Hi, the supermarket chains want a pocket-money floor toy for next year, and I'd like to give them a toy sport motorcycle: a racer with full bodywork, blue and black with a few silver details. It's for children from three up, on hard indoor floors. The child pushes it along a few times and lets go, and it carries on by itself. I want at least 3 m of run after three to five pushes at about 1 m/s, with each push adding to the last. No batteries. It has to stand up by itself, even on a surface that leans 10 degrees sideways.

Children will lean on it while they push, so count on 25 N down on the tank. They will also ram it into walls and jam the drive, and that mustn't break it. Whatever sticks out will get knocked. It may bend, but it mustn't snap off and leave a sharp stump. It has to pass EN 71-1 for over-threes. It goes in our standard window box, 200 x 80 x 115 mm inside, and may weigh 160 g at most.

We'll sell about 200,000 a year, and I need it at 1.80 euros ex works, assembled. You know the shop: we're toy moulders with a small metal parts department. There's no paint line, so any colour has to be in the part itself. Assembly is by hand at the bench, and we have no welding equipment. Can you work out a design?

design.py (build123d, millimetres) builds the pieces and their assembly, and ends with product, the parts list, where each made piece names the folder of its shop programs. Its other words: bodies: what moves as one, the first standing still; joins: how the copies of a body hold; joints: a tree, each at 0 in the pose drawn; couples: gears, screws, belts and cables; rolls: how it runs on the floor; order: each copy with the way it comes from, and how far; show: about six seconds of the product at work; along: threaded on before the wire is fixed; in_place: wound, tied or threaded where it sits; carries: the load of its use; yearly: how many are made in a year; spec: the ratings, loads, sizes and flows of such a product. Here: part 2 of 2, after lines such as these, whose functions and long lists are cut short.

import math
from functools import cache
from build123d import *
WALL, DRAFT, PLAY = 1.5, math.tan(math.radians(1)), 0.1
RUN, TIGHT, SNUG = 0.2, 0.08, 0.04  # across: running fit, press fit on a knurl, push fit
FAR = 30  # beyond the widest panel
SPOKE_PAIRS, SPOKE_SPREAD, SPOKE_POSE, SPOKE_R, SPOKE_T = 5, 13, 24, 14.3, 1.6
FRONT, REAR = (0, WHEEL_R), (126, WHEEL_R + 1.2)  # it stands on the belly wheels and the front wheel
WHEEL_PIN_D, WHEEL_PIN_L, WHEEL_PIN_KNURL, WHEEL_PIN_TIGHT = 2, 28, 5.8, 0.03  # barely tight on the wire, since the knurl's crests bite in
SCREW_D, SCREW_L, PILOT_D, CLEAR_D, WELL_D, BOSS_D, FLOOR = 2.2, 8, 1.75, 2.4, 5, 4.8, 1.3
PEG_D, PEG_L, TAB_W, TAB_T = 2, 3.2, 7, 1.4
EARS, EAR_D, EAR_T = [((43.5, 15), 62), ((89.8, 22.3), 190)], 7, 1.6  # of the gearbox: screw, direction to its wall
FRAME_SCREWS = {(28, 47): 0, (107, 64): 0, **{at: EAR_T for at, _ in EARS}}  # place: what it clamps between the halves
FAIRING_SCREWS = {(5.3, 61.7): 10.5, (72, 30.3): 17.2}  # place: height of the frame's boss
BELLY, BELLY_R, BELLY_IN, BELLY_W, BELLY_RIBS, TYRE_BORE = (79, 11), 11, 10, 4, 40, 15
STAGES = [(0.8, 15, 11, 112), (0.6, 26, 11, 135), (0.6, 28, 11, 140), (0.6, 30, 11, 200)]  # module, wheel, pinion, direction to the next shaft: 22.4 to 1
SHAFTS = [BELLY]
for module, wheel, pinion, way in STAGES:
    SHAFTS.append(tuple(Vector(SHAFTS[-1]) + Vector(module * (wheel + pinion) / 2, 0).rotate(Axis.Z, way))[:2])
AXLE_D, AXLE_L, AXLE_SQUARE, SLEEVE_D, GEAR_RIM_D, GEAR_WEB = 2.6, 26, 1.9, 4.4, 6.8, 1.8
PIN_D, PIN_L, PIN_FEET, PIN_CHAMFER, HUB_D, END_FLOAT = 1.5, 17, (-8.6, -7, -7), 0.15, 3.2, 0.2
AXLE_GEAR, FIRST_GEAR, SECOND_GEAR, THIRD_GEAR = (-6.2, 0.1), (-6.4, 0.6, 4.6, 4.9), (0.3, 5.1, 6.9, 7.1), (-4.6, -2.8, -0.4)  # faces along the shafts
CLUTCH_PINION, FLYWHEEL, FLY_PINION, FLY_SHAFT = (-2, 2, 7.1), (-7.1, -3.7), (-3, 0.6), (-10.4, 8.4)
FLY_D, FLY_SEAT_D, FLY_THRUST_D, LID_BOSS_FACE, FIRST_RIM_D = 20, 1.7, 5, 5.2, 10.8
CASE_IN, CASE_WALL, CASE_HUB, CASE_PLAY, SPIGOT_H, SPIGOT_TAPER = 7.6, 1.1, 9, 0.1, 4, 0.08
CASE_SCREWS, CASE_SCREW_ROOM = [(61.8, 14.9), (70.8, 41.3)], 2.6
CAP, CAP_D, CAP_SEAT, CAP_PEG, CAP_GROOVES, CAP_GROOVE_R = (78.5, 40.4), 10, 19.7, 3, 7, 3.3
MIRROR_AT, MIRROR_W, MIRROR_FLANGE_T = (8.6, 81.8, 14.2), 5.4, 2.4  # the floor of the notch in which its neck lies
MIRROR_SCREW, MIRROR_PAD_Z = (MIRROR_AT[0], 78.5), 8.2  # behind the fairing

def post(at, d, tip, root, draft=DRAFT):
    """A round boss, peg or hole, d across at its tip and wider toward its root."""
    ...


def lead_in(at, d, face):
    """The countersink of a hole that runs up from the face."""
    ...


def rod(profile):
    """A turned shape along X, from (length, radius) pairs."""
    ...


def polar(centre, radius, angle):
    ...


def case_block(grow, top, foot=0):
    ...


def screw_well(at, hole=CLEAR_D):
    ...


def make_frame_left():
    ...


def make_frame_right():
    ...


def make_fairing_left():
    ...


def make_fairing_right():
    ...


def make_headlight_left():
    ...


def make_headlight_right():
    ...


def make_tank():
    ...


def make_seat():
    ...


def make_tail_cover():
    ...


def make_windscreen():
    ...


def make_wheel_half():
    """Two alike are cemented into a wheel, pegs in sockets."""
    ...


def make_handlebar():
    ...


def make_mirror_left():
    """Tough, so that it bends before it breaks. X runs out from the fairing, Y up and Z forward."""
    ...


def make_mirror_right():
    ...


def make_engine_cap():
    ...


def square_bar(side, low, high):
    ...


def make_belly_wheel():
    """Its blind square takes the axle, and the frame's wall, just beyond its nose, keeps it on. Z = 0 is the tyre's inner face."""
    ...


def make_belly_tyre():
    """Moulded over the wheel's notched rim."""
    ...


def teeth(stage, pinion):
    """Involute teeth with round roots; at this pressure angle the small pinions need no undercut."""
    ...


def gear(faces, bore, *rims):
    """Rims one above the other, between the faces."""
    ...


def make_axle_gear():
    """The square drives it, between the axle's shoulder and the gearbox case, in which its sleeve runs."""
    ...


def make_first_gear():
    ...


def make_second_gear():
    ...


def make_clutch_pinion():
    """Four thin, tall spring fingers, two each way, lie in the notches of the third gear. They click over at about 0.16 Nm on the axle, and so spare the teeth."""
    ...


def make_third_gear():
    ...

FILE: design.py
def make_flywheel_pinion():
    return gear(FLY_PINION, FLY_SEAT_D - TIGHT, teeth(3, True))


def make_flywheel_disc():
    """One sintered piece, pressed home against the shaft's collar."""
    return gear(FLYWHEEL, FLY_SEAT_D - TIGHT, Face(Wire.make_circle(FLY_D / 2)))

def pointed(d, low, high, *middle, point=PIN_CHAMFER):
    """The (length, radius) pairs of a pin with pointed ends."""
    return [(low, d / 2 - point), (low + point, d / 2), *middle, (high - point, d / 2), (high, d / 2 - point)]


def pin(profile):
    with BuildPart() as piece:
        add(Rot(0, -90, 0) * rod(profile))
    return piece.part


AXLE_BLANK = pointed(AXLE_D, -AXLE_L / 2, AXLE_L / 2, point=0.5)
GEAR_PIN, WHEEL_PIN = pointed(PIN_D, 0, PIN_L), pointed(WHEEL_PIN_D, -WHEEL_PIN_L / 2, WHEEL_PIN_L / 2)
FLY_STEPS = [(FLYWHEEL[0], PIN_D, FLY_SEAT_D), (FLYWHEEL[1], FLY_SEAT_D, HUB_D), (FLY_PINION[0], HUB_D, FLY_SEAT_D), (FLY_PINION[1], FLY_SEAT_D, PIN_D)]
FLY_PIN = pointed(PIN_D, *FLY_SHAFT, *((z, d / 2) for z, *step in FLY_STEPS for d in step))


def make_axle():
    """Round where it runs in the gearbox lid; squares with pointed ends drive the gear and both wheels."""
    with BuildPart() as axle:
        add(square_bar(AXLE_SQUARE, -AXLE_L / 2, AXLE_L / 2))
        add(post((0, 0), AXLE_D, AXLE_GEAR[1], CASE_HUB + END_FLOAT, 0))
        add(pin(AXLE_BLANK), mode=Mode.INTERSECT)
    return axle.part


def make_flywheel_shaft():
    """Flywheel and pinion pass freely over the journals, each onto a seat of its own, and stop at the collar."""
    return pin(FLY_PIN)  # the seats are knurled, and drawn plain


def make_gear_pin():
    return pin(GEAR_PIN)


def make_wheel_pin():
    """Pressed home in blind bosses of both frame halves, so that it ties the fork legs or the swingarms together."""
    return pin(WHEEL_PIN)  # the ends are knurled, and drawn plain


def bearings(lid):
    """Place, bore, boss, and the heights of face and floor for the gear pins and the flywheel's shaft. The pins stand tight in the case."""
    spans = [(FIRST_GEAR[0], FIRST_GEAR[-1]), (SECOND_GEAR[0], SECOND_GEAR[-1]), (THIRD_GEAR[0], CLUTCH_PINION[-1])]
    if lid:
        pins = [(PIN_D + PLAY, HUB_D, high + END_FLOAT, foot + PIN_L + END_FLOAT) for (_, high), foot in zip(spans, PIN_FEET)]
        flywheel = (PIN_D + RUN, HUB_D, LID_BOSS_FACE, FLY_SHAFT[1] + END_FLOAT)
    else:
        pins = [(PIN_D - SNUG, HUB_D, END_FLOAT - low, -foot) for (low, _), foot in zip(spans, PIN_FEET)]
        flywheel = (PIN_D + RUN, FLY_THRUST_D, END_FLOAT - FLYWHEEL[0], 2 * END_FLOAT - FLY_SHAFT[0])
    return [(at, *sizes) for at, sizes in zip(SHAFTS[1:], (*pins, flywheel))]

def gearbox_half(lid):
    """Bosses carry the shafts and set the end float of each gear. Two tapered spigots of the case lead the lid on, and its countersinks find the pins."""
    journal, thrust, inner = (AXLE_D, AXLE_D + 2 * CASE_WALL, LID_BOSS_FACE) if lid else (SLEEVE_D, GEAR_RIM_D + 1.6, 2 * END_FLOAT - AXLE_GEAR[0])
    root, spigot_d = CASE_IN + CASE_WALL / 2, BOSS_D - 2 * SPIGOT_H * SPIGOT_TAPER
    with BuildPart() as half:
        add(case_block(CASE_WALL, CASE_IN + CASE_WALL))
        if not lid:
            with BuildSketch():
                for at, way in EARS:
                    with Locations(polar(at, EAR_D / 2, way)):
                        SlotCenterToCenter(EAR_D, EAR_D, rotation=way)
            extrude(amount=EAR_T)
            add([post(at, CLEAR_D, 0, EAR_T, 0) for at, _ in EARS], mode=Mode.SUBTRACT)
        add(case_block(0, CASE_IN, -1), mode=Mode.SUBTRACT)
        add([post(BELLY, journal + 2 * CASE_WALL, CASE_HUB, root), post(BELLY, thrust, inner, root)])
        add(post(BELLY, journal + RUN, 0, FAR, 0), mode=Mode.SUBTRACT)
        for at, bore, boss, face, floor in bearings(lid):
            add([post(at, boss, face, root), post(at, HUB_D + 0.4, floor + 0.9, root)])
            add(post(at, bore, floor, face, 0) + lead_in(at, bore, face) if lid else post(at, bore, floor, face, 0), mode=Mode.SUBTRACT)
        add([post(at, WELL_D + (2 if lid else 0.8), 0, root) for at in CASE_SCREWS])
        for at in CASE_SCREWS:
            if lid:
                add([post(at, spigot_d + PLAY, SPIGOT_H, 0, SPIGOT_TAPER), Pos(0, 0, SPIGOT_H) * screw_well(at)], mode=Mode.SUBTRACT)
            else:
                add(post(at, spigot_d, -SPIGOT_H, 0, SPIGOT_TAPER))
                add(post(at, PILOT_D - PLAY, CASE_IN - 0.3, -SPIGOT_H, 0.6 * DRAFT), mode=Mode.SUBTRACT)
    return half.part


def make_gearbox_lid():
    return gearbox_half(True)


def make_gearbox_case():
    return mirror(gearbox_half(False), Plane.XY)


def make_screw():
    """TAPPING 2.2x8, pan head with a cross recess."""
    with BuildPart() as screw:
        add(Rot(0, -90, 0) * rod([(-SCREW_L, 0.2), (0.8 * SCREW_D - SCREW_L, SCREW_D / 2), (0, SCREW_D / 2), (0, 2.1), (1.06, 2.1), (1.83, 1.4)]))
        with BuildSketch(Plane.XY.offset(0.85)):
            Rectangle(2.2, 0.5)
            Rectangle(0.5, 2.2)
        extrude(amount=1, mode=Mode.SUBTRACT)
    return screw.part


if __name__ == "__main__":
    side, flip = Rot(90, 0, 0), Rot(180, 0, 0)
    turns = [0]  # each gear turned into mesh with the one before
    for _, wheel, pinion, way in STAGES:
        turns.append(way + 180 + 180 / pinion + (way - turns[-1]) * wheel / pinion)
    shafts = [side * Pos(at) * Rot(0, 0, turn) for at, turn in zip(SHAFTS, turns)]
    wheel_half, wheel_pin, belly_wheel, belly_tyre = make_wheel_half(), make_wheel_pin(), make_belly_wheel(), make_belly_tyre()
    gear_pin, cap, screw = make_gear_pin(), make_engine_cap(), make_screw()
    both = lambda at, out: [side * Pos(at) * turn * Pos(0, 0, out) for turn in (Pos(), flip)]
    assembly = Compound(children=[
        side * make_frame_right(),  # Frame right-1
        side * make_frame_left(),  # Frame left-1
        side * make_fairing_left(),  # Fairing left-1
        side * make_fairing_right(),  # Fairing right-1
        side * make_headlight_left(),  # Headlight left-1
        side * make_headlight_right(),  # Headlight right-1
        side * Pos(MIRROR_AT) * Rot(0, -90, 0) * make_mirror_left(),  # Mirror left-1
        side * Pos(*MIRROR_AT[:2], -MIRROR_AT[2]) * Rot(0, -90, 0) * make_mirror_right(),  # Mirror right-1
        side * make_windscreen(),  # Windscreen-1
        side * make_handlebar(),  # Handlebar-1
        side * make_tank(),  # Tank cover-1
        side * make_seat(),  # Seat-1
        side * make_tail_cover(),  # Tail cover-1
        *[place * cap for place in both(CAP, CAP_SEAT)],  # Engine cap
        *[side * Pos(at) * Rot(0, 0, SPOKE_POSE) * turn * wheel_half for at in (FRONT, REAR) for turn in (Pos(), flip)],  # Wheel half
        *[side * Pos(at) * wheel_pin for at in (FRONT, REAR)],  # Wheel pin
        side * make_gearbox_case(),  # Gearbox case-1
        side * make_gearbox_lid(),  # Gearbox lid-1
        shafts[0] * make_axle(),  # Axle-1
        shafts[0] * make_axle_gear(),  # Axle gear-1
        *[place * belly_wheel for place in both(BELLY, BELLY_IN)],  # Belly wheel
        *[place * belly_tyre for place in both(BELLY, BELLY_IN)],  # Belly tyre
        *[place * Pos(0, 0, foot) * gear_pin for place, foot in zip(shafts[1:], PIN_FEET)],  # Gear pin
        shafts[1] * make_first_gear(),  # First gear-1
        shafts[2] * make_second_gear(),  # Second gear-1
        shafts[3] * make_clutch_pinion(),  # Clutch pinion-1
        shafts[3] * make_third_gear(),  # Third gear-1
        shafts[4] * make_flywheel_shaft(),  # Flywheel shaft-1
        shafts[4] * make_flywheel_pinion(),  # Flywheel pinion-1
        shafts[4] * make_flywheel_disc(),  # Flywheel disc-1
        *[both(at, SPIGOT_H + FLOOR)[0] * screw for at in CASE_SCREWS],  # Screw
        *[both(at, gap + FLOOR)[1] * screw for at, gap in FRAME_SCREWS.items()],  # Screw
        *[both(at, top + FLOOR)[k] * screw for k in (0, 1) for at, top in FAIRING_SCREWS.items()],  # Screw
        *[place * flip * screw for place in both(MIRROR_SCREW, MIRROR_PAD_Z - MIRROR_FLANGE_T)],  # Screw
    ])


def made(material, finish, *names):
    return {name: {"folder": name.lower().replace(" ", "_"), "material": material, "finish": finish} for name in names}


def copies(name, *numbers):
    return [f"{name}-{k}" for k in numbers]


def hinge(name, at):
    return {"name": name, "type": "hinge", "on": "frame", "moves": name, "at": [at[0], 0, at[1]], "axis": [0, -1, 0]}


def put(way, *names, travel=45):
    return {"put": list(names), "from": [0, way, 0], "travel": travel}


LEFT, RIGHT = -1, 1
TRAIN = ["axle", "first gear", "second gear", "third gear", "flywheel"]
MESHES = [["First gear-1", "Axle gear-1"], ["Second gear-1", "First gear-1"], ["Clutch pinion-1", "Second gear-1"], ["Flywheel pinion-1", "Third gear-1"]]
KNOCKS = [("Handlebar-1", [0, 0, -1], [45, -34, 80]), ("Handlebar-1", [1, 0, 0], [43, -35, 78]), ("Windscreen-1", [0, 1, 0], [10, -11, 92]), ("Mirror left-1", [1, 0, 0], [15, -28, 96]),
          ("Frame left-1", [0, 0, -1], [149, -3, 73]), ("Frame left-1", [0, 0, -1], [148, -13, 62]), ("Frame left-1", [0, 0, 1], [-15, -4, 48])]  # piece, direction, place
product = {
    "name": "Toy sport motorcycle with a flywheel drive",
    "yearly": 200000,
    "pieces": {
        **made("ABS", "black plastic", "Frame left", "Frame right", "Windscreen", "Seat", "Wheel half"),
        **made("PC", "black plastic", "Handlebar"),
        **made("ABS", "#2aa9e6 plastic", "Fairing left", "Fairing right", "Tank cover", "Tail cover"),
        **made("ABS", "#d8d8d4 plastic", "Headlight left", "Headlight right", "Engine cap"),
        **made("acetal (POM)", "black plastic", "Gearbox case", "Gearbox lid"),
        **made("acetal (POM)", "white plastic", "First gear", "Clutch pinion", "Flywheel pinion"),
        **made("PA6", "white plastic", "Axle gear", "Second gear", "Third gear"),
        **made("PA6", "black plastic", "Belly wheel", "Mirror left", "Mirror right"),
        **made("TPE", "black rubber", "Belly tyre"),
        **made("cold-heading steel C10C", "zinc steel", "Axle", "Flywheel shaft", "Gear pin", "Wheel pin"),
        **made("sintered steel", "blackened steel", "Flywheel disc"),
        "Screw": {"bought": "TAPPING 2.2x8", "finish": "blackened steel"},
    },
    "bodies": {
        "frame": ["Frame right-1"],
        "front wheel": copies("Wheel half", 1, 2),
        "rear wheel": copies("Wheel half", 3, 4),
        "axle": ["Axle-1", "Axle gear-1", *copies("Belly wheel", 1, 2), *copies("Belly tyre", 1, 2)],
        "first gear": ["First gear-1"],
        "second gear": ["Second gear-1"],
        "third gear": ["Clutch pinion-1", "Third gear-1"],  # they turn as one until the clutch slips
        "flywheel": ["Flywheel shaft-1", "Flywheel pinion-1", "Flywheel disc-1"],
    },
    "joins": [
        ["Wheel half-1", "Wheel half-2", "glue"], ["Wheel half-3", "Wheel half-4", "glue"],
        *[[f"Belly tyre-{k}", f"Belly wheel-{k}", "overmould"] for k in (1, 2)],
        ["Engine cap-1", "Frame left-1", "glue"], ["Engine cap-2", "Frame right-1", "glue"],
        *[[name, "Axle-1", "press"] for name in ("Axle gear-1", *copies("Belly wheel", 1, 2))],  # a light push fit: the squares drive, and case and frame keep them on
        *[[name, "Flywheel shaft-1", "press"] for name in ("Flywheel pinion-1", "Flywheel disc-1")],
        *[[name, "Gearbox case-1", "press"] for name in copies("Gear pin", 1, 2, 3)],  # a light push fit that stands them upright; the lid keeps them in
        *[[name, f"Frame {hand}-1", "press"] for name in copies("Wheel pin", 1, 2) for hand in ("left", "right")],
        *[[f"Headlight {hand}-1", f"Fairing {hand}-1", "glue"] for hand in ("left", "right")],
    ],
    "joints": [hinge("front wheel", FRONT), hinge("rear wheel", REAR), *map(hinge, TRAIN, SHAFTS)],
    "couples": [{"follows": TRAIN[k + 1], "drive": TRAIN[k], "ratio": -wheel / pinion, "between": MESHES[k]} for k, (_, wheel, pinion, _) in enumerate(STAGES)],
    # it runs on the belly wheels and the front wheel; the rear wheel idles just clear of the floor, and catches it when it rocks back
    "rolls": {"along": [-1, 0, 0], "wheels": [["axle", "Belly tyre-1"], ["front wheel", "Wheel half-1"]], "driven_by": "axle"},
    "order": [
        {"group": "flywheel", "steps": [{"put": ["Flywheel shaft-1"]}, put(RIGHT, "Flywheel disc-1"), put(LEFT, "Flywheel pinion-1")]},
        *[{"group": f"belly wheel {k}", "steps": [{"put": [f"Belly wheel-{k}"]}, {"put": [f"Belly tyre-{k}"], "in_place": "poured"}]} for k in (1, 2)],  # the tyre is injected round the wheel
        {"group": "axle", "steps": [{"put": ["Axle-1"]}, put(RIGHT, "Axle gear-1")]},
        {"group": "gearbox", "steps": [  # teeth and bearings are greased before the lid goes on
            {"put": ["Gearbox case-1"]}, put(LEFT, *copies("Gear pin", 1, 2, 3)), put(LEFT, "@axle"), put(LEFT, "@flywheel"),
            put(LEFT, "First gear-1"), put(LEFT, "Third gear-1"), put(LEFT, "Clutch pinion-1"), put(LEFT, "Second gear-1"),
            put(LEFT, "Gearbox lid-1"), put(LEFT, *copies("Screw", 1, 2)), put(LEFT, "@belly wheel 1"), put(RIGHT, "@belly wheel 2")]},
        {"group": "front wheel", "steps": [{"put": ["Wheel half-2"]}, put(LEFT, "Wheel half-1")]},
        {"group": "rear wheel", "steps": [{"put": ["Wheel half-4"]}, put(LEFT, "Wheel half-3")]},
        {"group": "left fairing", "steps": [{"put": ["Fairing left-1"]}, put(RIGHT, "Headlight left-1"), {"put": ["Mirror left-1"], "from": [0, 0, 1], "travel": 30}, put(RIGHT, "Screw-11")]},
        {"group": "right fairing", "steps": [{"put": ["Fairing right-1"]}, put(LEFT, "Headlight right-1"), {"put": ["Mirror right-1"], "from": [0, 0, 1], "travel": 30}, put(LEFT, "Screw-12")]},
        {"put": ["Frame right-1"]}, put(LEFT, "@gearbox"), put(LEFT, *copies("Wheel pin", 1, 2)), put(LEFT, "@front wheel"), put(LEFT, "@rear wheel"),
        put(LEFT, "Handlebar-1"), put(LEFT, "Tail cover-1"), put(LEFT, "Seat-1"), {"put": ["Tank cover-1"], "path": [[0, -PEG_L - 1, 0], [0, 0, 40]]},
        put(LEFT, "Frame left-1", travel=60), put(RIGHT, *copies("Screw", 3, 4, 5, 6)), put(LEFT, "Engine cap-1"), put(RIGHT, "Engine cap-2"),
        put(RIGHT, "@right fairing"), put(RIGHT, *copies("Screw", 9, 10)), put(LEFT, "Windscreen-1"), put(LEFT, "@left fairing"), put(LEFT, *copies("Screw", 7, 8)),
    ],
    "show": [{"move": {"axle": 540}, "seconds": 1.5}, {"move": {"axle": 1080}, "seconds": 1}, {"move": {"axle": 2520}, "seconds": 3.5, "steady": True}],
    "carries": [{"on": ["Tank cover-1"], "newtons": 30}],
    "spec": {"size": [180, 72, 103], "grams": 140, "loads": [
        {"joint": "axle", "newton_metres": 0.22},  # at which the tyres skid when a hand presses with 30 N; the clutch slips at about that or less
        *[{"on": name, "newtons": 15, "way": way, "at": at} for name, way, at in KNOCKS]]},
}
